**Background**

A rental firm supplies cleaning machines to shopping centres, stations and warehouses. It needs an autonomous floor sweeper with suction that works among people, indoors, on dry hard floors. Its units change sites often. They are loaded by hurried staff, bumped by trolleys and cleaned by people who have never seen them before.

**Goals**

- Sweep 720 mm in one pass, taking dust and litter up to bottle caps.
- Hold at least 4.5 L of litter and 16 L of dust, 6 kg together.
- Travel at 1 m/s or more and climb 5 degree ramps.
- Run 8 h on a charge at a mean draw of 360 W, and recharge within 5 h.
- Find its own way, and keep off people and stairs.
- Let site staff empty it and change brushes, bag and filter without tools.
- Let one person push it away when it is dead.

**Constraints**

- 400 units a year. Works cost at most 8,000 euros each, tooling at most 150,000 euros in all.
- Pass an 800 mm doorway and turn round in a 1.5 m aisle.
- At most 1,000 mm long, 1,200 mm high and 150 kg empty.
- 24 V system. It must fit the firm's docks: contacts centred 670 mm above the floor, two power bars 48 mm apart, two signal contacts 58 mm apart between them, 29.2 V and 30 A.
- Withstand 480 N on the nose or low on a side, 400 N down on the grip at the back, and a 200 N hand push on covers and controls.
- Opening any access to moving brushes must stop them, as must an emergency stop.
- The maker has a general machine shop with sheet metal, machining, welding, painting and assembly. It has regular suppliers of castings, forgings, pressings, extrusions, all kinds of plastic and rubber parts, springs and electronics.

**Design reasoning**

**What the numbers ask for**

Energy comes first: 360 W for 8 h is 2,880 Wh. The ramp sizes the drive. At the limit of 150 kg plus 6 kg of dirt, 5 degrees takes 133 N and rolling at 2% another 31 N. Aisle, doorway and length fix the plan. Rental use decides the rest: low parts get hit, and wear parts must come out by hand.

**Sweeping 720 mm with a 600 mm body**

A 720 mm roller would make a hard body that wide. Instead a 460 mm roller takes the middle, and two 220 mm side brushes, 500 mm apart, push litter in front of it. They overlap the roller by about 90 mm each side. The outer part of the sweep is then soft bristles.

Suction alone would be simpler, but it sends caps and screws into the dust bag. So the roller throws litter into a tray behind it, and air draws only the dust on from the top of the tray.

**Where the wheels go**

Two driven wheels and a castor turn on the spot. One steered drive wheel would need a steering motor and would carry the whole ramp force on one tyre. Wheels at mid-length would turn tighter, but roller and tray fill that space from x 305 to 545. The axle therefore stands behind them at x 606, with the castor in the nose.

Each 165 mm wheel needs 164 N x 82.5 mm / 2 = 6.8 N m. Bought 24 V hub motors give 8 N m rated, 20 N m peak, and 1.2 m/s. At peak they push with 2 x 20 / 0.0825 = 485 N, so the nose must bear the robot's own drive. An 8 mm steel cap bears on a flat of each axle and takes the torque.

Spring-applied brakes are to hold on ramps, which takes 133 N x 82.5 mm / 2 = 5.5 N m each, a torque still to be specified. A T-handle in the back opens both through Bowden cables, so a dead robot rolls.

**A roller that floats**

The roller housing hangs on two 3 mm stainless arms from a cross shaft. A fixed height would need resetting as bristles wear. Here a 500 N self-locking actuator only lifts, pulling a slotted lever. With its rod run out, the roller floats 9 mm down and 11 mm up.

By estimate the deck puts 63 N on the bristles. Lifting that takes 63 x 135 / 89 = 96 N at the lever. A spring leaves 25 to 30 N on the floor. At a friction of 0.5 that asks 30 x 0.5 x 0.0585 = 0.9 N m of a drive rated at 1.4 N m: a 150 W motor at 3,000 rpm through a 3:1 toothed belt.

**Moving the dust**

Air goes from the tray up a 50 mm hose to an 18 L bag, then through a pleated filter to the fan. One 110 mm wheel at 20,000 rpm runs at 115 m/s at its tip, worth about 8 kPa. Bag and filter would use that up, so I buy a three-stage fan of 25 kPa. A vacuum switch stops it at 18 kPa.

Tray and bag box are rotomoulded polyethylene: hollow, tough, and cheap to tool at 400 a year. Such mouldings vary in size, so the tray seals on 8 mm foam squeezed by 2.5 mm.

**Battery, dock and stop chain**

Two lead blocks of about 36 kg each would bring the robot to some 177 kg. A 27 kg lithium iron phosphate battery of 25.6 V and 120 Ah holds 3,072 Wh. Behind the wheels its 210 mm would make the robot 1,077 mm long, so it stands on the deck, between castor and axle.

Dock and hand socket each charge through their own ideal diode, which keeps the bare contacts dead. The stop button and both door switches feed a safety relay that drops two contactors in series.

**Deck, tower and skin**

A 5 mm steel deck carries everything. A tower of 3 mm side frames and 5 mm beams is bolted on with eight M8 screws. Laser-cut S235 with tabs in slots locates itself for welding, and needs no dedicated tools.

Ten large covers decide the tooling budget. Injection moulds that size would exceed 150,000 euros, so the covers are thermoformed from ABS, 3.5 mm thick, and routed. That asks for draft and generous radii, and it thins deep corners. Only three small pieces are injection moulded: belt guard, switch box and pull cup.

Low down, where trolleys hit, doors and skirts are 1.5 mm steel, backed by stays under the deck. A sprung bar wraps the nose and has 10 mm of travel.

**Sensing and cables**

A lidar looks out of a notch under the brow. Cameras cover nose, sides and back. Power runs mainly up the left of the tower and data up the right, through grommets. A loop at the hinges allows the lid to swing. The Bowden cables bend at 45 mm radius.

**Assembly and service**

The welded deck gets its castor, roller deck, tray bay, wheels, brush drives and bump bar, then the battery. The tower is fitted out aside and lowered on dowels. Bumper, front shell, lidar, doors and skirts follow, then rear and side covers, and last the lid and the top cap.

The tray slides out of the left door. The roller follows the same way after one knob. One knob holds each side brush. Bag and filter come out under the lid.

**Check against the brief**
Five changes required below are not yet in the model: it still has the old side brush fastening, thin bar tabs, doors without ribs and a brow with thin corners, and it lacks the sensors that stop the wheels for stairs and people through the safety relay.

- Swept width 720 mm, and picking up caps: to be tested. Free bristles span 713 mm; set 4 mm lower, they spread.
- Litter and dust: met by volume, 5.1 L and 18 L; carrying the 6 kg is to be tested.
- Speed: met, 1.2 m/s. Ramp: met on motor torque; tyre grip to be tested.
- Run time: 8.5 h if the mean draw is 360 W, to be tested. With every motor at its rating, about 1,170 W in all, it is 2.6 h.
- Recharge: met, 4 h at 30 A. Dock contacts: met, centred at 670 mm, bars 48 mm and signals 58 mm apart.
- Doorway: met, 609 mm over the latches and about 720 mm over soft bristles.
- Aisle: met, about 1.32 m over the bristles.
- Length, height, mass: met, 867 mm with the bump bar, 1,072 mm with the stop button, 132 kg.
- 480 N on the nose: missed toward its corners, to be tested elsewhere. At 215 mm off the middle, one tab of the bar takes 480 x 343 / 256 = 643 N, and 643 x 27.5 mm on a 50 x 3 mm section gives 236 MPa. S235 yields at 235, so the tabs must be thicker.
- 480 N on a side: missed by the doors; the rest is to be tested. A stay sees 104 MPa, but the thin skin between stays may dent. A door spans 319 mm: 480 x 319 / 4 on 211 x 1.5 mm sheet gives some 480 MPa, and DC01 yields at 280 at most. Each door needs a rib.
- 400 N on the handle: to be tested. The necks of its bushes see 41 MPa. It also tips the robot with 95 N m, of which the battery alone resists 70; the centre of mass must be shown to lie 73 mm or more ahead of the axle.
- 200 N hand push: to be tested on the formed covers and controls; whether it tips the robot sideways has to be worked out.
- Emptying and wear parts without tools: met for tray, roller, bag and filter. Side brushes missed: their knobs sit inside the bristles, about 36 mm above the floor, so the nose may have to be raised. That puts hands under 132 kg, so before release their fastening must change, to let them come off by hand with the nose on the floor. With its bracket set 4 mm lower, the hub's face is 57 mm above the floor and the brush is 52 mm high, which leaves 5 mm to draw it off. A catch has to be worked out that lets go within that, yet holds while the tilted brush is pushed up on one side only.
- Pushing it when dead: met, about 27 N on the level, and some 15 N more if the roller is down.
- Stop on opening a door, and by the button: the relay circuit cuts the power; how fast the brushes run down is to be tested.
- Finding its way: to be tested. Keeping off people and stairs: missed. From 1.2 m/s the robot needs an estimated 0.29 m to stop, so the bump bar is a last resort at creeping speed. The floor sensors lead the trailing castor by only 62 mm, so the cameras must see stairs first. Before release, sensors that reach past the stopping distance at each speed must stop the wheels for stairs and people through the safety relay. That distance has to be measured with a full load down a 5 degree ramp, where it is longer, and the sensors' price worked out.
- Cost: not costed; unit cost and tooling must both be worked out before release. Thermoformed covers, laser-cut steel and bought drives serve it.

Two weak spots remain. Changing the battery means taking off lidar, front shell and two tie rods; the firm has yet to be asked about that. The brow's corners thin to an estimated 1.1 mm in forming, and need thicker sheet or larger radii.

design.py (build123d, millimetres) builds the pieces and their assembly, and ends with product, the parts list, where each made piece names the folder of its shop programs. Part 1 of 5:

FILE: design.py
"""Upright autonomous floor sweeper, 720 mm swept width. x runs rearward from the nose, the left side is at -y."""
import functools
from math import acos, atan2, cos, degrees, hypot, pi, radians, sin, sqrt, tan

from build123d import *


X, Y, Z = Vector(1, 0, 0), Vector(0, 1, 0), Vector(0, 0, 1)
SIDES = (-1, 1)  # left, right
CLEAR = {3: 3.4, 4: 4.5, 5: 5.5, 6: 6.6, 8: 9}  # clearance holes, ISO 273 medium
PITCH = {3: 0.5, 4: 0.7, 5: 0.8, 6: 1, 8: 1.25}
PILOT = {5: 7, 6: 8, 8: 10.5}  # sheet holes for the collars of weld nuts, DIN 929
SENSOR_D = 12  # M12 x 1
DOWEL_HOLE, TOWER_DOWEL_HOLE = 6.1, 6.2  # in what is set down on 6 mm dowels

# ---------------------------------------------------------------- sizes of the skin
WIDTH, HEIGHT = 600, 1050
BASE_TOP, HEM, DOOR_HEM = 252, 84, 37  # top of the black base, its lower edge, the doors' lower edge
BELT, SHOULDER = 258, 1018  # lower and upper edge of the body
BODY_HALF, LEAN = 296, 2.2  # half width at the belt; the sides lean in by this angle
BACK, TAIL, BEVEL = 771, 783, 21  # upper and lower rear face, and their corner chamfer
TAIL_STEP = (338, 362)
WALL, GAP, EDGE, DRAFT = 3.5, 1, 9, 3  # formed covers: wall, seam, edge radius and draft, the last two
SEAM_X, SEAM_LEAN = 190, 13.3  # the seam between front shell and side panel
KNEE_X, BROW_SLOPE = 503, 13  # ahead of the knee the shoulder falls to the brow
SPLIT_Z = 730  # silver above, charcoal below, across the back
SPLIT = ((486, BELT), (612, 679), (750, 728))  # the same seam across the side
SPLIT_R, GROOVE_W, GROOVE_D = 55, 14, 6
RECESS_IN = ((756, 364), (343, 364), (436, 843), (756, 881))
RECESS_OUT = ((756, 315), (283, 315), (388, 882), (756, 930))
RECESS_R = ((0, 0), (12, 48), (26, 65), (0, 0))  # corner radii at its floor and its mouth
RECESS_BLEND = ((-0.12, 0, 0.1), (0, 0.04, 0.5), (0.15, 0.15, 1), (0.32, 0.32, 1), (0.5, 0.5, 1), (0.68, 0.68, 1), (0.85, 0.85, 1), (1, 0.96, 0.5), (1.12, 1.002, 0.1))  # its sides: out, up, steepness
RECESS_DEPTH, RECESS_FADE = 25, 3.4  # depth at its front corner; its floor runs out rearward at this angle
SIDE_EYE, SIDE_EYE_DIP, SIDE_EYE_DEPTH = (454, 946), 22, 11
LENS_AT, LENS = (603, 963), (122, 22)
SONARS, SONAR_D = ((439, 287), (461, 287)), 17
WINDOW_AT, WINDOW = (651, 405), (145, 118)
PANEL_SCREWS = ((240, 288), (723, 749), (723, 976))
COVER_SCREWS = ((501, 273), (626, 668))
REAR_SCREWS, CAP_SCREWS = (241, 719), (204, 1030)  # y to each side, z
SEAT_D, SPOT_D = 12, 19  # flat under a screw's head; spot face behind it
# front shell: z, nose x, fullness at the nose and at the seam, angle at the seam
NOSE_ROWS = ((230, 56, 0.68, 0.62, 13), (258, 60, 0.68, 0.62, 13), (315, 69, 0.67, 0.61, 13), (355, 87, 0.76, 0.62, 13), (400, 95, 0.75, 0.62, 13), (540, 117, 0.7, 0.6, 15),
             (690, 149, 0.67, 0.58, 17), (742, 159, 0.64, 0.56, 17), (774, 153, 0.7, 0.64, 12), (802, 139, 0.8, 0.8, 5), (840, 135, 0.81, 0.8, 4), (900, 131, 0.81, 0.81, 3),
             (940, 137, 0.8, 0.8, 3), (1010, 152, 0.8, 0.8, 3))
NOTCH_FLOOR, NOTCH_ROOF, NOTCH_BACK = ((120, 806), (330, 835)), ((120, 902), (330, 891)), 246
LID_NOSE, LID_KNEE, LID_SLOPE, LID_END, LID_INSET = 154, 425, 14.2, 608, 8
CAP_START, CAP_END = 615, 760
BUMPER_END, BUMPER_R, BUMPER_CORNER, BUMPER_FALL = 188, 605, 130, 3
DOOR_END, SKIRT_Y = 561, 226
HANDLE_Y, HANDLE_Z, HANDLE_D, HANDLE_R, HANDLE_HOLE, LENGTH = 207, 991, 25, 50, 18, 855
REAR_RECESS_Y, REAR_RECESS_Z, REAR_RECESS_DEPTH = 128, (755, 812, 841), 28
BLANK_Z, BLANK_D = 868, 40
DOCK_Z, DOCK, DOCK_SCREW_Y = 670, (136, 74), 79
PULL_Z, PULL, PULL_D = 306, (130, 16), 42


# ---------------------------------------------------------------- modelling helpers
def tand(a):
    return tan(radians(a))


def sind(a):
    return sin(radians(a))


def cosd(a):
    return cos(radians(a))


def half(z):
    """Half the body's width at a height."""
    return BODY_HALF - (z - BELT) * tand(LEAN)


def seam(z):
    return SEAM_X + (z - BELT) * tand(SEAM_LEAN)


def shoulder(x):
    return SHOULDER - max(KNEE_X - x, 0) * tand(BROW_SLOPE)


def tail(z):
    return TAIL + (BACK - TAIL) * min(max((z - TAIL_STEP[0]) / (TAIL_STEP[1] - TAIL_STEP[0]), 0), 1)


def shape(points):
    """A flat face through corners (u, v), or (u, v, radius) where the corner is round."""
    corners, ends, edges = [Vector(*p[:2]) for p in points], [], []
    for k, (p, given) in enumerate(zip(corners, points)):
        a, b = (corners[k - 1] - p).normalized(), (corners[(k + 1) % len(points)] - p).normalized()
        r, angle = given[2] if len(given) > 2 else 0, a.get_angle(b) / 2
        ends.append((p + a * (r / tand(angle)), p + b * (r / tand(angle))) if r > 0 else (p, p))
        if r > 0:
            edges.append(Edge.make_three_point_arc(ends[-1][0], p + (a + b).normalized() * (r / sind(angle) - r), ends[-1][1]))
    edges += [Edge.make_line(a[1], b[0]) for a, b in zip(ends, ends[1:] + ends[:1]) if (a[1] - b[0]).length > 1e-6]
    face = Face(Wire(edges))
    return face if face.normal_at().Z > 0 else -face


def disc(d, at=(0, 0)):
    return Face(Wire.make_circle(d / 2, Plane((*at, 0))))


def slot(a, b, w):
    a, b = Vector(a), Vector(b)
    along = (b - a).normalized() * (w / 2)
    side = Vector(-along.Y, along.X)
    return shape([(p.X, p.Y, w / 2) for p in (a - along - side, b + along - side, b + along + side, a - along + side)])


def frame(u0, u1, v0, v1, r=0):
    return shape([(u0, v0, r), (u1, v0, r), (u1, v1, r), (u0, v1, r)])


def both(points):
    """Half an outline with its mirror image about the second axis."""
    return [*points, *((-p[0], *p[1:]) for p in points[::-1])]


def polar(d, count, first=0):
    return [(d / 2 * cosd(first + 360 * k / count), d / 2 * sind(first + 360 * k / count)) for k in range(count)]


def grid(us, vs):
    return [(u, v) for u in us for v in vs]


def either(v):
    return -v, v


def bent(line, t, r=None):
    """The section of a bent sheet: one face runs along line, the metal lies to its left, and r is the inside radius."""
    points, r = [Vector(p) for p in line], r or t
    ways = [(b - a).normalized() for a, b in zip(points, points[1:])]
    near, far = [], []
    for p, a, b in zip(points, ways[:1] + ways, ways + ways[-1:]):
        turn = a.cross(b).Z
        q = p + Vector(-a.Y - b.Y, a.X + b.X) * (t / (1 + a.dot(b)))
        near.append((p.X, p.Y, 0 if abs(turn) < 1e-9 else r + t * (turn > 0)))
        far.append((q.X, q.Y, 0 if abs(turn) < 1e-9 else r + t * (turn < 0)))
    return shape(near + far[::-1])


def oblong(w, h, r, at=(0, 0)):
    return shape([(at[0] + i * w / 2, at[1] + j * h / 2, r) for i, j in ((-1, -1), (1, -1), (1, 1), (-1, 1))])


def laid(face, axis, a):
    """A face drawn in (y, z), (x, z) or (x, y), laid square to X, Y or Z at a."""
    return (Plane.YZ.offset(a) if axis == X else Plane.XZ.offset(-a) if axis == Y else Plane.XY.offset(a)) * face


def prism(face, axis, a, b):
    return Solid.extrude(laid(face, axis, a), axis * (b - a))


def pad(face, axis, a, b, mode=Mode.ADD):
    """Extrudes one sketch or several along an axis from a to b, in the part that is being built."""
    extrude([laid(f, axis, a) for f in (face if isinstance(face, list) else [face])], b - a, dir=axis, mode=mode)


def pocket(face, axis, a, b):
    pad(face, axis, a, b, Mode.SUBTRACT)


def holes(places, d, axis, a, b):
    """Holes along an axis. One of a screw's own diameter is tapped."""
    pocket([disc(d, p) for p in places], axis, a, b)


def mortise(u0, u1, v0, v1, t):
    """The slot for a tab in a sheet t thick: 0.2 of play, and no narrower than the laser cuts."""
    return oblong(*(max(abs(b - a) + 0.2, 0.72 * t) for a, b in ((u0, u1), (v0, v1))), 0, ((u0 + u1) / 2, (v0 + v1) / 2))


def turned(profile):
    """Revolves (radius, z) corners about Z."""
    revolve(Plane.XZ * shape(profile), Axis.Z)


def flange(a, b, out, up, t, height):
    """A square bend from the edge a to b of the face that becomes its inside. The sheet runs out there, and turns up to height."""
    a, b = Vector(a), Vector(b)
    section = bent([(-0.5, -t), (2 * t, -t), (2 * t, height)], t)
    extrude(Plane(a, x_dir=out, z_dir=out.cross(up)) * section, (b - a).length, dir=(b - a).normalized())


def on(at, up=Z, x=None):
    """The place of a piece whose own z points along up."""
    return Plane(at, z_dir=up, x_dir=x).location


def block(x0, x1, y0, y1, z0, z1):
    (x0, x1), (y0, y1), (z0, z1) = sorted((x0, x1)), sorted((y0, y1)), sorted((z0, z1))
    return Solid.make_box(x1 - x0, y1 - y0, z1 - z0, Plane((x0, y0, z0)))


def rod(at, way, d, length):
    return Solid.make_cylinder(d / 2, length, Plane(at, z_dir=way))


def cut(*solids):
    add(list(solids), mode=Mode.SUBTRACT)


def keep(solid):
    add(solid, mode=Mode.INTERSECT)


def dimple(at, out, d, wall=0.0, blend=0):
    """A flat seat pressed into a cover, with sides at 45 degrees; with wall, the bulge that it leaves inside."""
    r = d / 2 + (wall + blend) * tand(22.5)
    return on(Vector(at) - out * wall, out) * Solid.revolve(Plane.XZ * shape([(0, 0), (r, 0, blend and blend + wall), (r + 12, 12), (0, 12)]), 360, Axis.Z)


def screw_seat(at, out, grip, hole=6, spot=SPOT_D):
    """The hole of a cover's screw, and the spot face behind it."""
    profile = shape([(0, 1), (hole / 2, 1), (hole / 2, -grip), (spot / 2, -grip), (spot / 2, -grip - 6), (0, -grip - 6)])
    return on(at, out) * Solid.revolve(Plane.XZ * profile, 360, Axis.Z)


# ---------------------------------------------------------------- formed covers
# Each has a form: the solid that its show face wraps. With a wall, the same function gives the room behind that face.
GRIP = 2.5  # what is left of the wall under a screw
PANEL_BOSS, PAD_D = (398, 962), 24  # a boss bonded inside each side panel, and its pad
# Ball studs are bonded inside the covers where no screw holds them, and snap into grommets
COVER_STUDS, UPPER_STUD, APRON_STUD = ((718, 292), (718, 692)), (200, 770), (150, 112)  # x and z; y to each side and z


def flank(side):
    """The leaning side of the body: x as it is, y up the slope (down it on the right), z outward."""
    return Plane((0, side * half(640), 640), x_dir=X, z_dir=(0, side * cosd(LEAN), sind(LEAN))).location * Pos(0, side * 640, 0)


def recess_depth(x):
    return RECESS_DEPTH - (x - RECESS_IN[1][0]) * tand(RECESS_FADE)


def flank_depth(x, z):
    return recess_depth(x) * min(max((z - RECESS_OUT[0][1]) / (RECESS_IN[0][1] - RECESS_OUT[0][1]), 0), 1) * (z < RECESS_OUT[3][1])


RECESS_FLOOR = Pos(RECESS_IN[1][0], 0, -RECESS_DEPTH) * Rot(0, -RECESS_FADE, 0) * Pos(-RECESS_IN[1][0], 0, 0)
SIDE_EYE_FACE = Pos(*SIDE_EYE, -SIDE_EYE_DEPTH) * Rot(SIDE_EYE_DIP, 0, 0)
ACROSS = Vector(0, -sind(LEAN), cosd(LEAN))  # the level way out of a side, in the side's own frame


def flank_seat(x, z):
    """Where a side screw's head bears: its distance from the middle plane, such that its post is whole millimetres long."""
    return int(half(z) - flank_depth(x, z) - GRIP - 0.3) + GRIP


def flank_point(x, z):
    return (flank(-1).inverse() * Pos(x, -flank_seat(x, z), z)).position


def recess_ring(out, up, steep, wall):
    """A contour of the large recess: out and up are shares of the way from its floor to its mouth."""
    grow, corners = steep * wall / 7, []
    for k, (a, b, radii) in enumerate(zip(RECESS_IN, RECESS_OUT, RECESS_R)):
        x, z, r = (p + (q - p) * out for p, q in zip((*a, radii[0]), (*b, radii[1])))
        corners.append((x - 1.4 * grow * (0 < k < 3), z + (grow if k > 1 else -grow), r))
    x, lean = RECESS_IN[1][0], RECESS_FADE * (1 - up)
    return (Pos(x, 0, -RECESS_DEPTH * (1 - up) - wall) * Rot(0, -lean, 0) * Pos(-x, 0, 0) * shape(corners)).outer_wire()


@functools.cache
def flank_form(wall=0.0):
    top = SHOULDER - wall
    with BuildPart() as form:
        outlines = [Pos(0, 0, -deep) * shape([(130, 220), (800, 220), (800, top + rise), (KNEE_X + wall / 9, top + rise, 30 - wall), (130, shoulder(130) + rise - wall / cosd(BROW_SLOPE))])
                    for deep in (wall, 70) for rise in [deep * tand(DRAFT)]]
        loft(outlines, ruled=True)
        fillet([e for e in form.edges().group_by(Axis.Z)[-1] if e.center().Y > 900], EDGE - wall)
        # the large recess
        cut(Solid.make_loft([recess_ring(*row, wall) for row in RECESS_BLEND]))
    return form.part


def split_line():
    """The foot, the corner's centre and the headings of the two legs of the seam between silver and charcoal."""
    a, b, c = (Vector(p) for p in SPLIT)
    up, back = (b - a).normalized(), (c - b).normalized()
    turn = up.get_angle(back)
    centre = b - up * (SPLIT_R * tand(turn / 2)) + Vector(up.Y, -up.X) * SPLIT_R
    return a, centre, up, back, turn


def split_groove(wall):
    """The bevel with which the silver panel dives under the charcoal cover."""
    a, centre, up, back, turn = split_line()
    slope = GROOVE_D / GROOVE_W

    def station(p, way):
        n, deep = Vector(way.Y, -way.X), flank_depth(p.X, p.Y) + GROOVE_D + wall * hypot(1, slope)
        fade = tand(RECESS_FADE) * n.X * (p.Y > RECESS_IN[0][1] - 1)
        low = [p + n * s - Z * (deep + s * (slope - fade)) for s in (-GROOVE_W - 16, 16)]
        return Face(Wire.make_polygon([*low, *(Vector(q.X, q.Y, 12) for q in low[::-1])]))

    ways = [up.rotate(Axis.Z, -turn * k / 6) for k in range(7)]
    bow = [station(centre - Vector(w.Y, -w.X) * SPLIT_R, w) for w in ways]
    foot = [station(a + up * ((z - BELT) / up.Y), up) for z in (BELT - 25, RECESS_OUT[0][1], RECESS_IN[0][1])]
    end = station(Vector(SPLIT[2]) + back * 20, back)
    return [Solid.make_loft([f.outer_wire() for f in faces], ruled) for faces, ruled in ((foot + bow[:1], True), (bow, False), ([bow[-1], end], True))]


def eye_pocket(wall):
    """The pocket of a side camera, whose floor looks down."""
    with BuildPart() as hollow:
        rings = [Pos(0, 0, z) * oblong(58 + 2 * g, 60 + 2 * g, 17 + g, (SIDE_EYE[0], SIDE_EYE[1] - 2)) for z in (2, -28) for g in [z * tand(28) + wall / cosd(32)]]
        loft(rings, ruled=True)
        split(bisect_by=Plane(SIDE_EYE_FACE).offset(-wall))
        fillet(hollow.faces().sort_by(Axis.Z)[0].edges(), 5 + wall)
    return hollow.part


@functools.cache
def panel_form(wall=0.0):
    with BuildPart() as form:
        add(flank_form(wall))
        cut(eye_pocket(wall))
        for groove in split_groove(wall):
            cut(groove)
        cut(*[dimple(flank_point(*p), ACROSS, SEAT_D, wall) for p in PANEL_SCREWS])
    return form.part


@functools.cache
def cover_form(wall=0.0):
    with BuildPart() as form:
        add(flank_form(wall))
        cut(*[dimple(flank_point(*p), ACROSS, SEAT_D, wall) for p in COVER_SCREWS])
    return form.part


def flank_end(z):
    # The sides end ahead of the chamfer, so that each cover leaves its tool
    return tail(z) - BEVEL - WALL * sqrt(2) - GAP


PANEL_DEPTH = RECESS_DEPTH + WALL
SPLIT_END = (flank_end(SPLIT_Z), SPLIT[2][1] - (SPLIT[2][0] - flank_end(SPLIT_Z)) * (SPLIT[2][1] - SPLIT[1][1]) / (SPLIT[2][0] - SPLIT[1][0]))
PANEL_OUTLINE = [(seam(BELT) + GAP, BELT), SPLIT[0], (*SPLIT[1], SPLIT_R), SPLIT_END, (SPLIT_END[0], SHOULDER + 10), (seam(SHOULDER + 10) + GAP, SHOULDER + 10)]
COVER_OUTLINE = [(SPLIT[0][0] + GAP, BELT), (flank_end(BELT), BELT), (flank_end(BELT), TAIL_STEP[0]), (SPLIT_END[0], TAIL_STEP[1], 20), (SPLIT_END[0], SPLIT_END[1] - GAP),
                 (SPLIT[1][0] + 0.7 * GAP, SPLIT[1][1] - 0.8 * GAP, SPLIT_R - GAP)]
EYE_HOLE = 22


def make_side_panel(side=-1):
    with BuildPart() as panel:
        add(panel_form())
        cut(panel_form(WALL))
        keep(prism(shape(PANEL_OUTLINE), Z, -PANEL_DEPTH, 1))
        with BuildSketch(Plane.XY.offset(1)):
            with Locations(LENS_AT):
                SlotOverall(*LENS)
            with Locations(*SONARS):
                Circle(SONAR_D / 2)
        extrude(amount=-10, mode=Mode.SUBTRACT)
        cut(SIDE_EYE_FACE * rod((0, 0, 1), -Z, EYE_HOLE, 8))
        cut(*[screw_seat(flank_point(*p), ACROSS, GRIP) for p in PANEL_SCREWS], rod(flank_point(*PANEL_BOSS) - ACROSS * GRIP, -ACROSS, PAD_D, 5))
        if side > 0:
            mirror(about=Plane.XZ, mode=Mode.REPLACE)  # the right side
    return panel.part


def make_side_cover(side=-1):
    with BuildPart() as cover:
        add(cover_form())
        cut(cover_form(WALL))
        keep(prism(shape(COVER_OUTLINE), Z, -PANEL_DEPTH, 1))
        cut(*[screw_seat(flank_point(*p), ACROSS, GRIP) for p in COVER_SCREWS], *[rod(flank_point(*p) - ACROSS * GRIP, -ACROSS, PAD_D, 5) for p in COVER_STUDS])
        if side < 0:
            cut(prism(oblong(*WINDOW, 6, WINDOW_AT), Z, -40, 1))
        else:
            mirror(about=Plane.XZ, mode=Mode.REPLACE)  # the right side has no window
    return cover.part


def eased(rows, z):
    """A row between the given ones, on curves that pass through them and don't overshoot."""
    rates = [[(q - p) / (b[0] - a[0]) for p, q in zip(a, b)] for a, b in zip(rows, rows[1:])]
    slopes = [rates[0], *([2 * p * q / (p + q) if p * q > 0 else 0 for p, q in zip(a, b)] for a, b in zip(rates, rates[1:])), rates[-1]]
    k = max([0] + [i for i in range(len(rows) - 1) if rows[i][0] <= z])
    h = rows[k + 1][0] - rows[k][0]
    t = (z - rows[k][0]) / h
    return [(1 + 2 * t) * (1 - t) ** 2 * a + t * (1 - t) ** 2 * h * p + t * t * (3 - 2 * t) * b + t * t * (t - 1) * h * q for a, b, p, q in zip(rows[k], rows[k + 1], slopes[k], slopes[k + 1])]


def nose_point(z, u):
    """A point of the front shell: u is 0 at the nose and 1 at the seam."""
    _, x, full_nose, full_seam, angle = eased(NOSE_ROWS, z)
    end, reach = Vector(seam(z), half(z), z), full_seam * (seam(z) - x)
    poles = [Vector(x, 0, z), Vector(x, full_nose * half(z), z), end - Vector(reach, reach * tand(angle)), end]
    if u > 1:
        return end + (end - poles[2]).normalized() * (u - 1) * 330
    return sum((p * w for p, w in zip(poles, ((1 - u) ** 3, 3 * u * (1 - u) ** 2, 3 * u * u * (1 - u), u ** 3))), Vector())


def nose_section(z, wall):
    """A level section of the front shell, or of the room behind its wall."""
    points = []
    for u in [k / 8 for k in range(10)]:
        p = nose_point(z, u)
        n = (nose_point(z + 16, u) - nose_point(z - 16, u)).cross(nose_point(z, u + 0.01) - nose_point(z, u - 0.01)).normalized()
        points.append(p - Vector(n.X, n.Y * (u > 0)) * (wall / (n.X ** 2 + n.Y ** 2)))
    points = [Vector(p.X, -p.Y, z) for p in points[:0:-1]] + points
    return Wire([Edge.make_spline(points, parameters=list(range(len(points)))), Edge.make_line(points[-1], points[0])])


def nose_x(y, z):
    """How far back the front shell lies at a place on its face."""
    return min((nose_point(z, k / 400) for k in range(400)), key=lambda p: abs(p.Y - abs(y))).X


def notch(wall):
    """The lidar's notch under the brow, open to the front and the sides."""
    back = NOTCH_BACK + wall
    with BuildPart() as room:
        add(prism(shape([*((x, z - wall) for x, z in NOTCH_FLOOR), *((x, z + wall) for x, z in NOTCH_ROOF[::-1])]), Y, -320, 320))
        keep(prism(shape([(100, -300), (325 + 1.2 * wall, -300), (back, -185 + wall / 3, 90 - wall), (back, 185 - wall / 3, 90 - wall), (325 + 1.2 * wall, 300), (100, 300)]), Z, 780, 930))
        fillet([e for e in room.edges() if e.bounding_box().min.X > back - 1 and e.bounding_box().size.Y > 1], 9 + wall)
    return room.part


NOTCH_SCREWS, FOOT_SCREWS = (110, 860), (90, 285)  # y to each side, z
FOOT_SEAT = 72
FRONT_SCREWS = [(x, s * y, z) for x, (y, z) in ((NOTCH_BACK, NOTCH_SCREWS), (FOOT_SEAT, FOOT_SCREWS)) for s in SIDES]
LIDAR_SLOT, LIDAR_Z = (72, 14), 838  # where the lidar's shelf comes through the notch's back; the top of that shelf
FRONT_EYE, FRONT_EYE_Z, FRONT_LAMP, FRONT_LAMP_Z = (96, 29), 730, (110, 20), 400
FRONT_WAY = Vector(-cosd(SEAM_LEAN), 0, sind(SEAM_LEAN))  # the openings are routed square to the seam
FRONT_OPENINGS = {"depth camera": (on((nose_x(0, FRONT_EYE_Z) + 3, 0, FRONT_EYE_Z), FRONT_WAY, Y), FRONT_EYE, 10), "status lamp": (on((nose_x(0, FRONT_LAMP_Z), 0, FRONT_LAMP_Z), FRONT_WAY, Y), FRONT_LAMP, 8.5),
                  "lidar's shelf and cable": (on((NOTCH_BACK + WALL / 2, 0, LIDAR_Z + 1), FRONT_WAY, Y), LIDAR_SLOT, 5.5)}


@functools.cache
def front_form(wall=0.0):
    first, last = NOSE_ROWS[0][0] + 5, NOSE_ROWS[-1][0] - 5
    with BuildPart() as form:
        add(Solid.make_loft([nose_section(first + (last - first) * k / 32, wall) for k in range(33)]))
        roof = Plane((KNEE_X, 0, SHOULDER), z_dir=(-sind(BROW_SLOPE), 0, cosd(BROW_SLOPE))).offset(-wall)
        split(bisect_by=roof, keep=Keep.BOTTOM)
        fillet(form.faces().sort_by(Axis.Z)[-1].edges().sort_by(SortBy.LENGTH)[-1], EDGE - wall)
        cut(notch(wall))
        skin = form.faces().filter_by(GeomType.BSPLINE).sort_by(Axis.X)[0]
        fillet(skin.inner_wires()[0].edges(), EDGE - wall)
        cut(*[dimple((FOOT_SEAT, s * FOOT_SCREWS[0], FOOT_SCREWS[1]), -X, SEAT_D + 2, wall, 8) for s in SIDES])
    return form.part


def make_front_shell():
    with BuildPart() as shell:
        add(front_form())
        keep(prism(shape([(0, BELT), (seam(BELT), BELT), (seam(HEIGHT), HEIGHT), (0, HEIGHT)]), Y, -WIDTH, WIDTH))
        cut(front_form(WALL))
        cut(*[rod(at, X, 6, 8) for at in FRONT_SCREWS], *[place * prism(oblong(*size, r), Z, -12, 8) for place, size, r in FRONT_OPENINGS.values()])
    return shell.part


def rear_plan(z, inset, reach=725, drop=0.0):
    """The chamfered back at a height, drawn in by inset."""
    x, y = tail(z) - inset, half(z) - BEVEL - 0.39 * inset
    return Pos(0, 0, z - drop) * shape([(reach, -y - (x - reach)), (x, -y, 14 - inset), (x, y, 14 - inset), (reach, y + (x - reach))])


def rear_outline(rows):
    return [(s * (half(z) - 0.3) if y is None else s * y, z, *r) for s in (1, -1) for y, z, *r in rows[::s]]


def rear_recess(wall):
    """The wedge in the back from which a camera looks down."""
    low, apex, high = REAR_RECESS_Z
    tip, out = BACK - REAR_RECESS_DEPTH, REAR_RECESS_DEPTH + 10
    with BuildPart() as room:
        add(prism(shape([(tip, apex), (tip + out, apex - out * (apex - low) / REAR_RECESS_DEPTH), (tip + out, apex + out * (high - apex) / REAR_RECESS_DEPTH)]), Y, -200, 200))
        keep(prism(shape([(tip - 2, -REAR_RECESS_Y + 15), (tip + out, -REAR_RECESS_Y - 5), (tip + out, REAR_RECESS_Y + 5), (tip - 2, REAR_RECESS_Y - 15)]), Z, 700, 900))
        fillet([e for e in room.edges() if e.center().X < tip + out - 1], 4)
        if wall:
            offset(amount=wall)
    return room.part


REAR_EYE_SLOPE = degrees(atan2(REAR_RECESS_DEPTH, REAR_RECESS_Z[2] - REAR_RECESS_Z[1]))
REAR_EYE_FACE = Plane((BACK - REAR_RECESS_DEPTH / 2, 0, sum(REAR_RECESS_Z[1:]) / 2), x_dir=Y, z_dir=(cosd(REAR_EYE_SLOPE), 0, -sind(REAR_EYE_SLOPE))).location
REAR_EYE, REAR_EYE_Z = (96, 14), sum(REAR_RECESS_Z[1:]) / 2
REAR_RIM = flank_end(SHOULDER) + GAP
UPPER_OUTLINE = rear_outline([(half(SPLIT_Z) - 9, SPLIT_Z), (None, SPLIT_Z + 23), (None, SHOULDER + 10)])
LOWER_OUTLINE = rear_outline([(SKIRT_Y - GAP, HEM), (SKIRT_Y - GAP, BELT, 8.5), (None, BELT), (None, SPLIT_Z - GAP)])


@functools.cache
def upper_rear_form(wall=0.0):
    dive = GROOVE_D / (GROOVE_W + 5)
    with BuildPart() as form:
        loft([rear_plan(SPLIT_Z - 12, GROOVE_D + 12 * dive + wall * hypot(1, dive)), rear_plan(SPLIT_Z + GROOVE_W + 5 + wall / 6, wall), rear_plan(SHOULDER + 10, wall)], ruled=True)
        split(bisect_by=Plane((BACK, 0, SHOULDER - 1 - wall), z_dir=(sind(2), 0, cosd(2))), keep=Keep.BOTTOM)
        fillet([e for e in form.faces().sort_by(Axis.Z)[-1].edges() if e.center().X > 726], EDGE - wall)
        cut(rear_recess(wall), dimple((BACK - 2, 0, BLANK_Z), X, BLANK_D - 3, wall))
    return form.part


def make_upper_rear_cover():
    with BuildPart() as cover:
        add(upper_rear_form())
        cut(upper_rear_form(WALL))
        keep(prism(shape(UPPER_OUTLINE), X, 700, 800))
        cut(block(700, REAR_RIM, -WIDTH, WIDTH, REAR_RECESS_Z[2] + 20, HEIGHT))
        pocket(oblong(*REAR_EYE, 5.5, (0, REAR_EYE_Z)), X, 700, 800)
        holes([(y, UPPER_STUD[1]) for y in either(UPPER_STUD[0])], PAD_D, X, 760, BACK - GRIP)
        for s in SIDES:
            cut(screw_seat((BACK, s * HANDLE_Y, HANDLE_Z), X, GRIP, HANDLE_HOLE, 28))
    return cover.part


@functools.cache
def lower_rear_form(wall=0.0):
    with BuildPart() as form:
        loft([rear_plan(z, wall, drop=wall / 4) for z in (HEM - 20, *TAIL_STEP, SPLIT_Z + 20)], ruled=True)
        for level, r in ((2, 12 + wall), (1, 12 - wall)):
            z = TAIL_STEP[level - 1] - wall / 4
            fillet([e for e in form.edges().filter_by_position(Axis.Z, z - 0.1, z + 0.1) if e.bounding_box().size.Z < 0.1 and e.center().X > 726], r)
    return form.part


def pull_outline(grow=0.0):
    with BuildSketch(mode=Mode.PRIVATE) as outline:
        RectangleRounded(PULL[0] + 2 * grow, PULL[1] + 2 * grow, 5.5 + grow)
        Circle(PULL_D / 2 + grow)
    return outline.face()


def make_lower_rear_cover():
    with BuildPart() as cover:
        add(lower_rear_form())
        cut(lower_rear_form(WALL))
        screws = [(y, REAR_SCREWS[1]) for y in either(REAR_SCREWS[0])]
        holes(screws + [(y, DOCK_Z) for y in either(DOCK_SCREW_Y)], 6, X, 750, 800)
        pocket([oblong(*DOCK, 8.5, (0, DOCK_Z)), Pos(0, PULL_Z) * pull_outline()], X, 750, 800)
        # spot faces and pads behind the screws, the contacts, the brake release and two ball studs
        pocket([*(disc(16, p) for p in screws), oblong(DOCK[0] + 52, DOCK[1] + 16, 8.5, (0, DOCK_Z))], X, 760, BACK - GRIP)
        pocket([*(disc(PAD_D, (y, APRON_STUD[1])) for y in either(APRON_STUD[0])), oblong(PULL[0] + 20, PULL_D + 13, 8.5, (0, PULL_Z))], X, 770, TAIL - GRIP)
        keep(prism(shape(LOWER_OUTLINE), X, 700, 800))
    return cover.part


LID_HALF = half(SHOULDER) - LID_INSET
LID_EDGE, LID_CORNER = 7.5, 10  # radii that the sheet can follow
LID_RIM = 2.5  # the lid's and the cap's rim stands this far over the shoulder
LID_FACE = Pos(LID_KNEE, 0, HEIGHT) * Rot(0, -LID_SLOPE, 0)
SCREEN_AT, SCREEN = -118, (158, 240)  # down the slope from the knee; the panel's cut-out
STOP_AT, STOP_HOLE, START_AT, START_D = (503, 0), 22.5, (574, -117), 32
LID_PULL_AT, LID_PULL = -233, (42, 104, 24)  # a flush pull in the slope, ahead of the screen: its cut-out and depth
HINGE_Y, HINGE_PAD_X = 180, 578
LID_PLATE, LID_PLATE_X = (150, 420, 3), 523  # a plate bonded inside the lid


def lid_plan(z, wall):
    """The lid's outline at a height: its walls lean in, the nose more than the sides."""
    y, nose, end = LID_HALF - (z - SHOULDER) * tand(4) - wall, LID_NOSE + (z - 945) * tand(10) + wall, LID_END - (z - SHOULDER) * tand(DRAFT) - wall
    r, tangent = LID_CORNER - wall, 375
    with BuildSketch(mode=Mode.PRIVATE) as plan:
        with BuildLine():
            Bezier((tangent, -y), (nose + 0.17 * (tangent - nose), -y), (nose, -0.83 * y), (nose, 0))
            Bezier((nose, 0), (nose, 0.83 * y), (nose + 0.17 * (tangent - nose), y), (tangent, y))
            FilletPolyline((tangent, y), (end, y), (end, -y), (tangent, -y), radius=r)
        make_face()
    return Pos(0, 0, z) * plan.face()


@functools.cache
def lid_form(wall=0.0):
    top = HEIGHT - wall
    with BuildPart() as form:
        loft([lid_plan(z, wall) for z in (920, HEIGHT + 5)], ruled=True)
        keep(prism(shape([(100, 900), (700, 900), (700, top), (LID_KNEE + wall / 8, top, 60 - wall), (100, top - (LID_KNEE + wall / 8 - 100) * tand(LID_SLOPE))]), Y, -WIDTH, WIDTH))
        roof = [f for f in form.faces() if f.normal_at().Z > 0.9]
        fillet([e for f in roof for e in f.edges() if sum(e in g.edges() for g in roof) == 1], LID_EDGE - wall)
    return form.part


def make_lid():
    with BuildPart() as lid:
        add(lid_form())
        cut(lid_form(WALL))
        keep(prism(shape([(100, shoulder(100) + LID_RIM), (KNEE_X, SHOULDER + LID_RIM), (700, SHOULDER + LID_RIM), (700, 1100), (100, 1100)]), Y, -WIDTH, WIDTH))
        cut(*[LID_FACE * prism(oblong(*size, 8.5, (x, 0)), Z, -8, 1) for size, x in ((SCREEN, SCREEN_AT), (LID_PULL[:2], LID_PULL_AT))])
        cut(*[rod((*at, HEIGHT + 1), -Z, d, 8) for at, d in ((STOP_AT, STOP_HOLE), (START_AT, START_D))])
        pocket(oblong(LID_PLATE[0] + 4, LID_PLATE[1] + 4, 10, (LID_PLATE_X, 0)), Z, HEIGHT - 8, HEIGHT - GRIP)
    return lid.part


def cap_back(z):
    return CAP_END - (z - SHOULDER) * tand(DRAFT)


@functools.cache
def cap_form(wall=0.0):
    def plan(z):
        y, front, back = LID_HALF - (z - SHOULDER) * tand(4) - wall, CAP_START + (z - SHOULDER) * tand(DRAFT) + wall, cap_back(z) - wall
        c, r = BEVEL - 2 - 0.6 * wall, LID_CORNER - wall
        return Pos(0, 0, z) * shape([(front, -y, r), (back - c, -y, r), (back, -y + c, r), (back, y - c, r), (back - c, y, r), (front, y, r)])

    with BuildPart() as form:
        loft([plan(SHOULDER - 10), plan(HEIGHT - wall)], ruled=True)
        fillet(form.edges().group_by(Axis.Z)[-1], LID_EDGE - wall)
    return form.part


CAP_SEAT = 759


def make_top_cap():
    with BuildPart() as cap:
        add(cap_form())
        cut(cap_form(WALL))
        keep(block(500, 800, -WIDTH, WIDTH, SHOULDER + LID_RIM, 1100))
        for s in SIDES:
            cut(screw_seat((CAP_SEAT - 5, s * CAP_SCREWS[0], CAP_SCREWS[1]), -X, 5, 6, SEAT_D))
    return cap.part


def bumper_plan(inset=0.0, end=BUMPER_END + 15, shift=0.0):
    """A wide arc across the nose, two round corners, and sides that open by the draft."""
    big, r = BUMPER_R - inset, BUMPER_CORNER - inset
    cy = WIDTH / 2 - BUMPER_CORNER - 1
    cx = BUMPER_R - sqrt((BUMPER_R - BUMPER_CORNER) ** 2 - cy ** 2)
    meet = Vector(BUMPER_R, 0) + (Vector(cx, cy) - Vector(BUMPER_R, 0)).normalized() * big
    side = Vector(cx - r * sind(2), cy + r * cosd(2))
    last = side + Vector(1, tand(2)) * (end - side.X)
    flip = lambda p: Vector(p.X, -p.Y)
    with BuildSketch(mode=Mode.PRIVATE) as plan:
        with BuildLine():
            ThreePointArc(flip(meet), (inset, 0), meet)
            RadiusArc(meet, side, r)
            Polyline(side, last, flip(last), flip(side))
            RadiusArc(flip(side), flip(meet), r)
        make_face()
    return Pos(shift, 0) * plan.face()


BUMPER_ROOF = Pos(BUMPER_END, 0, BASE_TOP) * Rot(0, -BUMPER_FALL, 0)
BUMPER_SCREWS = ((168, -195), (156, -70), (156, 70), (168, 195))  # in the roof, under the front shell
HEM_SCREW, HEM_SEAT = (141, 93), 296.5  # x and z; the seat's distance from the middle


def roof_seat(x):
    return int(2 * (BASE_TOP - (BUMPER_END - x) * tand(BUMPER_FALL) - 0.5)) / 2


LOW_EYE, LOW_EYE_Z, LOW_EYE_SEAT = (96, 26), 165, 18


@functools.cache
def bumper_form(wall=0.0):
    with BuildPart() as form:
        add(prism(bumper_plan(wall), Z, HEM - 140, BASE_TOP + 5))
        split(bisect_by=Plane(BUMPER_ROOF).offset(-wall), keep=Keep.BOTTOM)
        fillet([e for e in form.faces().sort_by(Axis.Z)[-1].edges() if e.center().X < BUMPER_END + 14], EDGE - wall)
        # the sensor recess in the nose
        grow, rise = 0.41 * wall, 0.23 * wall
        rings = [Plane.YZ.offset(x + wall) * oblong(w + 2 * grow, h + 2 * grow + rise, r + grow, (0, z + rise / 2)) for x, w, h, r, z in ((LOW_EYE_SEAT, 150, 50, 12, LOW_EYE_Z), (-6, 200, 84, 22, LOW_EYE_Z - 6))]
        recess = loft(rings, ruled=True, mode=Mode.PRIVATE).solid()
        cut(recess.fillet(8 + wall, recess.faces().sort_by(Axis.X)[-1].edges()))
    return form.part


def make_bumper():
    with BuildPart() as bumper:
        add(bumper_form())
        cut(bumper_form(WALL))
        keep(block(-10, BUMPER_END, -WIDTH, WIDTH, HEM, BELT))
        cut(prism(oblong(*LOW_EYE, 10, (0, LOW_EYE_Z)), X, 0, 40))
        cut(*[screw_seat((x, y, roof_seat(x) - 5), -Z, 5, 6, SEAT_D) for x, y in BUMPER_SCREWS])
        cut(*[screw_seat((HEM_SCREW[0], s * (HEM_SEAT - 5), HEM_SCREW[1]), -s * Y, 5, 6, 10) for s in SIDES])
    return bumper.part


# ---------------------------------------------------------------- chassis: a welded deck with its hangers
DECK_LOW, DECK_TOP, DECK_END = 231, 236, 765
AXLE_X, WHEEL_D, TRACK, TYRE_W, AXLE_D, AXLE_FLAT = 606, 165, 460, 46, 20, 8
AXLE_Z = WHEEL_D / 2
BRACKET_Y = 200  # outer face of a wheel bracket
BRACKET_BOLTS, BLOCK_BOLTS, CAP_BOLT_X = grid(either(44), (132, 156)), grid(either(27), [14]), 16.5
WHEEL_BOLTS = [(AXLE_X + x, s * y) for x, y in BRACKET_BOLTS for s in SIDES]
BRACKET_DOWELS = grid(either(28), [144])
WHEEL_DOWELS = [(AXLE_X + x, s * y) for s in SIDES for x, y in BRACKET_DOWELS]
SWIVEL_X, TRAIL, CASTOR_D, CASTOR_H = 104, 32, 100, 128
CASTOR_BOLTS = grid((SWIVEL_X - 30, SWIVEL_X + 30), either(40))
BRIDGE_X, BRIDGE_Y, BRIDGE_T = (62, 178), 215, 6
HANGER_Y = (250, 255)
PIVOT, SHAFT_D, BEARING_BOLTS = (230, 105), 20, 71  # the lift's cross shaft; bolt pitch of a KFL004 flange bearing
LIFT, FLOAT = 12, 4  # the lift's swing down to a level floor, and on to its stop: 9 mm for hollows and wear
LEVER_Y, LEVER_R, ACTUATOR_AT = -130, 89, (74, 194)  # the actuator's lever and fixed pin; a spring pulls at their twins on the right
DOWN_STOP_X, SHAFT_WAY = 166, (37, 0, -26)
FRAME_Y = (222, 225)
TOWER_BOLTS, TOWER_DOWELS = grid((270, 400, 590, 700), either(240)), grid((335, 645), [-240])
SKIRT_BOLTS = grid((590, 716), either(268))
TRAY_GASKET, TRAY_SQUEEZE = (70, 46, 8), 2.5  # the foam is squeezed by 31%; the moulding's height strays by 1.8
TRAY_X, TRAY_Y, TRAY_Z, TRAY_CHAMFER = (447, 517), (-256, 266), (40, DECK_LOW - TRAY_GASKET[2] + TRAY_SQUEEZE), 22
TRAY_STEP, TRAY_BACK = (106, 155), 545  # between these heights its back slopes out over the wheels
CHAMBER = 232  # half the width of the roller's chamber
BAY_BOLTS, BAY_FLANGE = [(TRAY_BACK + 17, y) for y in (-95, 0, 95)], 112
BAY_BACK, BAY_PROP = TRAY_X[1] + 3, (86, 102)  # the bay's low back; between these heights it bears on the wheel brackets' noses
HOSE_AT, HOSE_D = (482, 175), 50
BATTERY_X, BATTERY_Y, BATTERY_H, BATTERY_MAT = (235, 445), 205, 238, (200, 60, 2)
BATTERY_TOP = DECK_TOP + BATTERY_MAT[2] + BATTERY_H
BAR_Y, TIE_X, BATTERY_BAR = (-150, 95), (BATTERY_X[0] - 18, BATTERY_X[1] + 18), (36, 20, 3)  # two channels on tie rods press the battery onto its mats
BATTERY_STOP, STOP_GAP = (60, 18, 5), 1  # six stops stand round its foot
BATTERY_STOPS = [*(Pos(x + s * (STOP_GAP + BATTERY_STOP[2] / 2), y) for x, s in zip(BATTERY_X, SIDES) for y in either(70)),
                 *(Pos(sum(BATTERY_X) / 2, y) * Rot(0, 0, 90) for y in either(BATTERY_Y + STOP_GAP + BATTERY_STOP[2] / 2))]
EYE_BRACKET_BOLTS = [(80, y) for y in either(20)]
WHEEL_DRIVER_AT, CONTACTOR_AT, PRECHARGE_AT, FUSE_AT = (712, 100), (712, -50), (592, -10), (712, -145)
DECK_GLANDS = ((640, -70), (640, 70), (200, -60), (200, 170))  # cable ways with grommets
GLAND_D, CLINCH_HOLE, STANDOFF_HOLE = 30, 5.4, 4.2  # holes for grommets, M4 clinch nuts and M3 clinch standoffs
DOOR_STOP_Y = 298.5  # a finger of the deck, on which the door shuts
DOOR_AXIS, DOOR_HINGE_Z, DOOR_BOLTS = (207, 292.5), (160, 226), [(195, z) for z in (174, 212)]
DOOR_SWITCH, DOOR_SWITCH_AT, DOOR_SWITCH_BOLTS = (16, 30, 8), (546, 281), grid([0], (-5, 9))  # it lies on that finger, and senses the door's skin
TRAY_SENSOR_AT, DROP_SENSORS = (525, 100), grid([74], either(88))  # over the tray; beside the castor, looking at the floor
# Tabs set what is welded to the deck: from and to, along each piece
TAB, BRIDGE_TAB, HANGER_TAB, LUG_TAB, WING_TAB, STAY_TAB, APRON_TAB, SHORT_TAB = 4, (110, 150), (200, 236), (68, 80), (410, 434), (235, 260), (100, 140), (-15, 15)
BRUSH_AT, BRUSH_TILT, BRUSH_D, BRUSH_H, BRUSH_FOOT = (115, 250, 61.2), 3.5, 220, 52, 49  # tilted forward and outward, 5 degrees in all, down to the floor
BRUSH_LEAN = Pos(BRUSH_AT[0], 0, BRUSH_AT[2]) * Rot(0, -BRUSH_TILT, 0)
BRUSH_BOLTS = [(x, 110) for x in either(30)]
GUIDE_X, GUIDE_Y, GUIDE_Z, GUIDE_BOLT, GUIDE_ROD = (72, 112), 140, 106, 28, 12  # the bump bar's guide blocks: screws and rod from the block's middle


def make_deck():
    with BuildPart() as deck:
        side = [(BRIDGE_X[0], 218, 10), (105, 262, 30), (536, 262, 6), (536, DOOR_STOP_Y, 3), (556, DOOR_STOP_Y, 3), (556, 280, 6), (745, 280, 5), (DECK_END, 260, 5)]
        pad(shape([*side[::-1], *((x, -y, r) for x, y, r in side)]), Z, DECK_LOW, DECK_TOP)
        low, high, t = DECK_LOW - 1, DECK_TOP + 1, DECK_TOP - DECK_LOW
        holes(TOWER_BOLTS + WHEEL_BOLTS, PILOT[8], Z, low, high)
        holes(TOWER_DOWELS + WHEEL_DOWELS, 6, Z, low, high)  # reamed
        holes([*SKIRT_BOLTS, *BAY_BOLTS, *BUMPER_SCREWS, *grid(TIE_X, BAR_Y)], 5, Z, low, high)
        holes([(x, y + s * span / 2) for (x, y), span in DECK_UNITS.values() for s in SIDES], 4, Z, low, high)
        holes([(DOOR_SWITCH_AT[0] + x, s * (DOOR_SWITCH_AT[1] + y)) for x, y in DOOR_SWITCH_BOLTS for s in SIDES], 3, Z, low, high)
        holes([TRAY_SENSOR_AT], SENSOR_D, Z, low, high)
        holes(EYE_BRACKET_BOLTS, CLEAR[4], Z, low, high)
        holes(DECK_GLANDS, GLAND_D, Z, low, high)
        holes([HOSE_AT], HOSE_D + 0.3, Z, low, high)
        pocket([slot((x, -30), (x, 30), 10) for x in (622, 639, 656, 673)], Z, low, high)  # the fan's air leaves here
        tabs = [(*BRIDGE_TAB, BRIDGE_Y - BRIDGE_T, BRIDGE_Y), (*HANGER_TAB, *HANGER_Y), (*LUG_TAB, LEVER_Y - 3, LEVER_Y + 3), (*WING_TAB, CHAMBER - 3, CHAMBER),
                *((x - 3, x + 3, *STAY_TAB) for x in STAY_X), (APRON_X, APRON_X + 3, *APRON_TAB)]
        pocket([mortise(x0, x1, s * y0, s * y1, t) for x0, x1, y0, y1 in tabs for s in SIDES] + [mortise(*RELEASE_X, *SHORT_TAB, t)], Z, low, high)
        pocket([place * mortise(*either(BATTERY_STOP[2] / 2), *SHORT_TAB, t) for place in BATTERY_STOPS], Z, low, high)
    return deck.part


def hanging_tab(a, b):
    return frame(a, b, DECK_LOW - 1, DECK_LOW + TAB)


def standing_tab():
    return frame(*SHORT_TAB, DECK_TOP - TAB, DECK_TOP + 1)


def make_nose_bridge():
    with BuildPart() as bridge:
        pad(bent([(-BRIDGE_Y, DECK_LOW), (-BRIDGE_Y, CASTOR_H), (BRIDGE_Y, CASTOR_H), (BRIDGE_Y, DECK_LOW)], BRIDGE_T, 8), X, *BRIDGE_X)
        for s in SIDES:
            pad(hanging_tab(*BRIDGE_TAB), Y, *sorted((s * BRIDGE_Y, s * (BRIDGE_Y - BRIDGE_T))))
        low, high = CASTOR_H - 1, CASTOR_H + BRIDGE_T + 1
        holes([*CASTOR_BOLTS, (DOWN_STOP_X, LEVER_Y)], PILOT[8], Z, low, high)
        holes(DROP_SENSORS, SENSOR_D, Z, low, high)
        holes([(sum(GUIDE_X) / 2, s * GUIDE_Y + y) for s in SIDES for y in either(GUIDE_BOLT)], 5, Z, low, high)
        holes([(p.X, p.Z) for x, z in BRUSH_BOLTS for p in [(BRUSH_LEAN * Pos(x, 0, z)).position]], 6, Y, -WIDTH, WIDTH)
    return bridge.part


def make_lift_hanger():
    x, z = PIVOT
    with BuildPart() as hanger:
        ear = HEM_SCREW[0] - 7
        pad([shape([(185, DECK_LOW), (185, 101, 10), (ear, 101, 4), (ear, 83, 4), (190, 83, 10), (208, 56, 8), (252, 56, 8), (252, DECK_LOW)]), hanging_tab(*HANGER_TAB)], Y, 0, HANGER_Y[1] - HANGER_Y[0])
        pocket(slot(PIVOT, (x + SHAFT_WAY[0], z + SHAFT_WAY[2]), SHAFT_D + 3), Y, -1, 6)  # the cross shaft goes in from behind
        holes([(x, z + v) for v in either(BEARING_BOLTS / 2)], PILOT[8], Y, -1, 6)
        holes([HEM_SCREW], 5, Y, -1, 6)
        holes(DOOR_BOLTS, CLEAR[5], Y, -1, 6)
    return hanger.part


def make_actuator_lug():
    x, z = ACTUATOR_AT
    with BuildPart() as lug:
        pad([shape([(x - 11, DECK_LOW), (x - 11, z - 9, 8), (x + 9, z - 9, 8), (x + 9, DECK_LOW)]), hanging_tab(*LUG_TAB)], Y, -3, 3)
        holes([ACTUATOR_AT], 6.2, Y, -4, 4)
    return lug.part


CHUTE = ((403, 189), (TRAY_X[0] - 1, 217), (TRAY_X[0] - 1, DECK_LOW))  # its face toward the litter


def make_tray_guide():
    """The roof of the chute, which turns the litter into the tray's mouth."""
    with BuildPart() as guide:
        pad(bent(CHUTE, 2), Y, 3 - CHAMBER, CHAMBER - 3)
    return guide.part


def make_chute_wing():
    """Closes an end of the chute; the tray slides along its rear edge."""
    back = CHUTE[-1][0]
    with BuildPart() as wing:
        pad([shape([(398, DECK_LOW), (398, 185, 3), (412, 178, 6), (back, 178, 3), (back, DECK_LOW)]), hanging_tab(*WING_TAB)], Y, 0, 3)
    return wing.part


def make_battery_stop():
    long, high, t = BATTERY_STOP
    with BuildPart() as stop:
        pad([shape(both([(long / 2, DECK_TOP), (long / 2, DECK_TOP + high, 5)])), standing_tab()], X, *either(t / 2))
    return stop.part


STAY_X = (DOOR_END + 0.25, 726)

def make_skirt_stay():
    """Hangs from the deck, over the wheel and round the latch, and takes a kick on the skirt or the door."""
    with BuildPart() as stay:
        pad([shape([(225, DECK_LOW), (225, 166, 6), (259, 160, 6), (272, 88, 6), (DOOR_STOP_Y, 88, 3), (DOOR_STOP_Y, 169, 3), (272.5, 169, 3), (272.5, DECK_LOW)]), hanging_tab(*STAY_TAB)], X, -3, 3)
    return stay.part


def make_tube(d, wall, length):
    with BuildPart() as tube:
        pad(disc(d), Z, 0, length)
        holes([(0, 0)], d - 2 * wall, Z, 0, length)
    return tube.part


SPIGOT = (HOSE_D, 1.5, 45)
SPIGOT_TIP = [(HOSE_D / 2 - 1, SPIGOT[2]), (HOSE_D / 2, SPIGOT[2] - 4)]  # leads the hose on


def make_hose_spigot():
    bore = HOSE_D / 2 - SPIGOT[1]
    with BuildPart() as spigot:
        turned([(bore, 0), (bore, SPIGOT[2]), *SPIGOT_TIP, (HOSE_D / 2, 0)])
    return spigot.part


APRON_STUD_L, STUD_HOLE = 20, 11
APRON_X = TAIL - GRIP - APRON_STUD_L - 3


def make_apron():
    with BuildPart() as apron:
        pad([shape(both([(200, DECK_LOW), (175, 95, 12)])), *(hanging_tab(*(s * y for y in APRON_TAB)) for s in SIDES)], X, APRON_X, APRON_X + 3)
        holes([(y, APRON_STUD[1]) for y in either(APRON_STUD[0])], STUD_HOLE, X, APRON_X - 1, APRON_X + 4)
        pocket([oblong(110, 70, 15, (y, 165)) for y in either(70)], X, APRON_X - 1, APRON_X + 4)
    return apron.part


def make_wheel_bracket():
    """About the axle's x, for the right side; turned round, it serves the left. The nose that points forward holds the tray's bay off the tyre, and the tray up on its gasket."""
    nose, (low, high) = AXLE_X - BAY_BACK, BAY_PROP
    outline = shape(both([(42, AXLE_Z - 31), (42, low, 4), (nose, low, 4), (nose, high, 4), (45, high, 4), (56, 164), (56, DECK_TOP)]))
    with BuildPart() as bracket:
        pad(bent([(BRACKET_Y, AXLE_Z - 30), (BRACKET_Y, DECK_LOW), (120, DECK_LOW)], 6, 8), X, *either(nose + 1))
        keep(prism(outline, Y, 0, WIDTH))
        holes(BRACKET_BOLTS, CLEAR[8], Z, DECK_LOW - 7, DECK_LOW + 1)
        holes(BRACKET_DOWELS, DOWEL_HOLE, Z, DECK_LOW - 7, DECK_LOW + 1)
        holes([(0, AXLE_Z)], AXLE_D + 0.5, Y, 190, BRACKET_Y + 1)
        holes([(x, AXLE_Z + z) for x, z in BLOCK_BOLTS], CLEAR[8], Y, 190, BRACKET_Y + 1)
    return bracket.part


AXLE_BLOCK, BLOCK_THREAD, CAP_THREAD = (76, 32, 30), 17, 15  # long, high, thick; depths of its threads


def axle_block_outline():
    low, r = 0.5 - AXLE_FLAT, AXLE_D / 2 + 0.05
    return shape(both([(r, r, r), (r, low), (AXLE_BLOCK[0] / 2, low), (AXLE_BLOCK[0] / 2, low + AXLE_BLOCK[1], 6)]))


def make_axle_block():
    """A saddle over the hub motor's axle, which lies along z."""
    with BuildPart() as saddle:
        pad(axle_block_outline(), Z, -AXLE_BLOCK[2], 0)
        holes(BLOCK_BOLTS, 8, Z, -BLOCK_THREAD, 0)
        holes([(x, -AXLE_BLOCK[2] / 2) for x in either(CAP_BOLT_X)], 6, Y, -AXLE_FLAT, 0.5 - AXLE_FLAT + CAP_THREAD)
    return saddle.part


def make_axle_cap():
    """Bears on the axle's flat, and so takes the motor's torque."""
    with BuildPart() as cap:
        pad(oblong(56, 26, 4), Z, -8, 0)
        holes([(x, 0) for x in either(CAP_BOLT_X)], CLEAR[6], Z, -8, 0)
    return cap.part


def make_brush_bracket():
    """For the left side, about the brush's top; turned round, it serves the right."""
    web, rise = BRUSH_AT[1] - BRIDGE_Y, lambda y: BRUSH_FOOT / cosd(BRUSH_TILT) + y * tand(BRUSH_TILT)
    foot = Rot(BRUSH_TILT, 0, 0)
    with BuildPart() as bracket:
        pad(bent([(-40, rise(-40)), (web, rise(web)), (web, 128)], 3), X, -40, 40)
        keep(foot * prism(shape(both([(41, 60), (41, 18), (22, -22, 18)])), Z, 0, 150))
        cut(*[foot * rod((*p, BRUSH_FOOT - 1), Z, d, 5) for p, d in (((0, 0), 18.2), *((p, CLEAR[3]) for p in polar(28, 4, 45)))])
        pocket([slot((x, z - 2), (x, z + 8), CLEAR[6]) for x, z in BRUSH_BOLTS], Y, web - 4, web + 1)  # to press the bristles on the floor; it is set once, and worn brushes are changed
    return bracket.part


HUB_L = BRUSH_FOOT - 5
BRUSH_HUB = [(0, 0), (21, 0), (21, 3), (18, 3), (18, HUB_L - 0.5), (17.5, HUB_L), (0, HUB_L)]
BRUSH_DOGS, BRUSH_SHAFT, BRUSH_SET_Z, HUB_BORE, HUB_THREAD = polar(28, 2, 90), (8, 22), HUB_L - 10, 18, 11


def make_brush_hub():
    """The heads of two screws drive the brush, and one knob holds it up."""
    with BuildPart() as hub:
        turned(BRUSH_HUB)
        holes([(0, 0)], BRUSH_SHAFT[0], Z, HUB_L - HUB_BORE, HUB_L)
        holes([(0, 0)], 6, Z, 0, HUB_THREAD)
        holes(BRUSH_DOGS, 4, Z, 0, HUB_THREAD)
        holes([(0, BRUSH_SET_Z)], 5, X, 0, 20)
    return hub.part


def make_tray_bay():
    low, back, floor, end = BAY_BACK, TRAY_BACK + 3, TRAY_Z[0] - 2, TRAY_Y[1] - 2
    knee = TRAY_X[0] + TRAY_CHAMFER - 1.5
    with BuildPart() as bay:
        pad(bent([(knee - 14, floor + 14), (knee, floor), (low, floor), (low, TRAY_STEP[0] - 1), (back, TRAY_STEP[1] - 1), (back, DECK_LOW - 2), (back + 24, DECK_LOW - 2)], 2), Y, TRAY_Y[0] + 6, end)
        pocket([frame(s * BAY_FLANGE, s * WIDTH, DECK_LOW - 10, DECK_TOP) for s in SIDES], X, TRAY_BACK, back + 25)  # clear of the wheel brackets
        flange((back - 2, end, 168), (back - 2, end, 212), Y, -X, 2, 25)  # the tray's end stop
        holes(BAY_BOLTS, CLEAR[5], Z, DECK_LOW - 3, DECK_LOW + 1)
    return bay.part


TRAY_WALL, TRAY_MOUTH, TRAY_OUTLET = 3, (420, 36, 198), 44  # the mouth: wide, high, z


@functools.cache
def tray_form(wall=0.0):
    (x0, x1), (z0, z1), c = TRAY_X, TRAY_Z, TRAY_CHAMFER
    section = shape([(*p, 8) for p in ((x0 + c, z0), (x1, z0), (x1, TRAY_STEP[0]), (TRAY_BACK, TRAY_STEP[1]), (TRAY_BACK, z1), (x0, z1), (x0, z0 + c))])
    with BuildPart() as form:
        pad(Face(section.outer_wire().offset_2d(-wall)) if wall else section, Y, TRAY_Y[0] + wall, TRAY_Y[1] - wall)
        fillet(form.edges().group_by(Axis.Y)[0] + form.edges().group_by(Axis.Y)[-1], 7 - wall)
    return form.part


def make_tray():
    """5.1 L below its sill, rotomoulded; the roller throws litter in at the mouth, and the hose draws the dust from its top."""
    with BuildPart() as tray:
        add(tray_form())
        cut(tray_form(TRAY_WALL))
        pocket(oblong(*TRAY_MOUTH[:2], 10, (0, TRAY_MOUTH[2])), X, TRAY_X[0] - 1, TRAY_X[0] + 8)
        holes([HOSE_AT], TRAY_OUTLET, Z, TRAY_Z[1] - 6, TRAY_Z[1] + 1)
        holes([(sum(TRAY_X) / 2, z) for z in TRAY_PULL_Z], CLEAR[4], Y, TRAY_Y[0] - 1, TRAY_Y[0] + 6)
    return tray.part


TRAY_PULL_Z, TRAY_PULL_H = (78, 142), 28


def make_ring(outer, inner, t):
    with BuildPart() as ring:
        pad(disc(outer), Z, 0, t)
        holes([(0, 0)], inner, Z, 0, t)
    return ring.part


def make_battery_bar():
    wide, high, t = BATTERY_BAR
    with BuildPart() as bar:
        pad(bent([(-wide / 2, high), (-wide / 2, 0), (wide / 2, 0), (wide / 2, high)], t), X, TIE_X[0] - 12, TIE_X[1] + 12)
        holes([(x, 0) for x in TIE_X], CLEAR[5], Z, 0, t)
    return bar.part


BAR_Z, BAR_TAB_X, BAR_TRAVEL = 77, 43, 10
BAR_LEAD, BAR_LIP, BAR_END, TRIM = BAR_TRAVEL + 2, 80, 135, (3, 12)  # its lead, lip and end; its rubber trim: wall, depth


def make_bump_bar():
    """Its horns wrap both corners, between the bumper's hem and the brushes' hubs."""
    edge, root, gap = BAR_TAB_X - 6, 6 - BAR_LEAD, BAR_LIP + 4
    side = [(16, gap, 10), (edge, 108, 3), (edge, 190, 10), (95, SIDE), (WIDTH, SIDE)]
    with BuildPart() as bar:
        pad(bumper_plan(TRIM[0], shift=-BAR_LEAD) - (bumper_plan(TRIM[1] + 2, shift=-BAR_LEAD) & shape([*side, *((x, -y, *r) for x, y, *r in side[::-1])])), Z, BAR_Z, BAR_Z + 3)
        pocket([frame(BAR_END, WIDTH, -WIDTH, WIDTH), frame(-BAR_LEAD, 0, -gap, gap)], Z, BAR_Z, BAR_Z + 3)
        pad(frame(root, 1, -BAR_LIP, BAR_LIP), Z, BAR_Z, BAR_Z + 3)
        flange((root, -BAR_LIP, BAR_Z), (root, BAR_LIP, BAR_Z), -X, -Z, 3, 22)
        for s in SIDES:
            flange((edge, s * (GUIDE_Y - 25), BAR_Z + 3), (edge, s * (GUIDE_Y + 25), BAR_Z + 3), X, Z, 3, 38)
        holes([(y, GUIDE_Z) for y in either(GUIDE_Y - GUIDE_ROD)], CLEAR[6], X, edge, BAR_TAB_X + 1)
    return bar.part


ROD_LENGTH = GUIDE_X[1] - BAR_TAB_X
ROD_SHOULDER = GUIDE_X[0] - BAR_TRAVEL - BAR_TAB_X
GUIDE_ROD_PROFILE = [(0, 0), (7, 0), (7, ROD_SHOULDER), (4.9, ROD_SHOULDER), (4.9, ROD_LENGTH - 0.5), (4.4, ROD_LENGTH), (0, ROD_LENGTH)]


def make_guide_rod():
    with BuildPart() as guide:
        turned(GUIDE_ROD_PROFILE)
        holes([(0, 0)], 6, Z, 0, 12)
        holes([(0, 0)], 5, Z, ROD_LENGTH - 12, ROD_LENGTH)
    return guide.part


GUIDE_BLOCK, GUIDE_BORE, GUIDE_PLAY = (GUIDE_X[1] - GUIDE_X[0], 72, 35), 10, 1


def make_guide_block():
    """Hangs under the nose bridge, with the bump switch screwed in. The rod slides in a slot, so that one end of the bar can go in alone without jamming."""
    long, wide, high = GUIDE_BLOCK
    with BuildPart() as guide:
        pad(oblong(long, wide, 0), Z, -high, 0)
        pocket(slot(*[(u - GUIDE_ROD, GUIDE_Z - CASTOR_H) for u in either(GUIDE_PLAY)], GUIDE_BORE), X, -long, long)
        holes([(GUIDE_ROD, GUIDE_Z - CASTOR_H)], 12, X, -long, long)
        holes([(0, y) for y in either(GUIDE_BOLT)], CLEAR[5], Z, -high, 0)
    return guide.part


BUMP_SPRING = {"wire": 1.2, "outer": 18, "active_coils": 5, "free_length": 40, "fitted_length": GUIDE_X[0] - BAR_TAB_X}
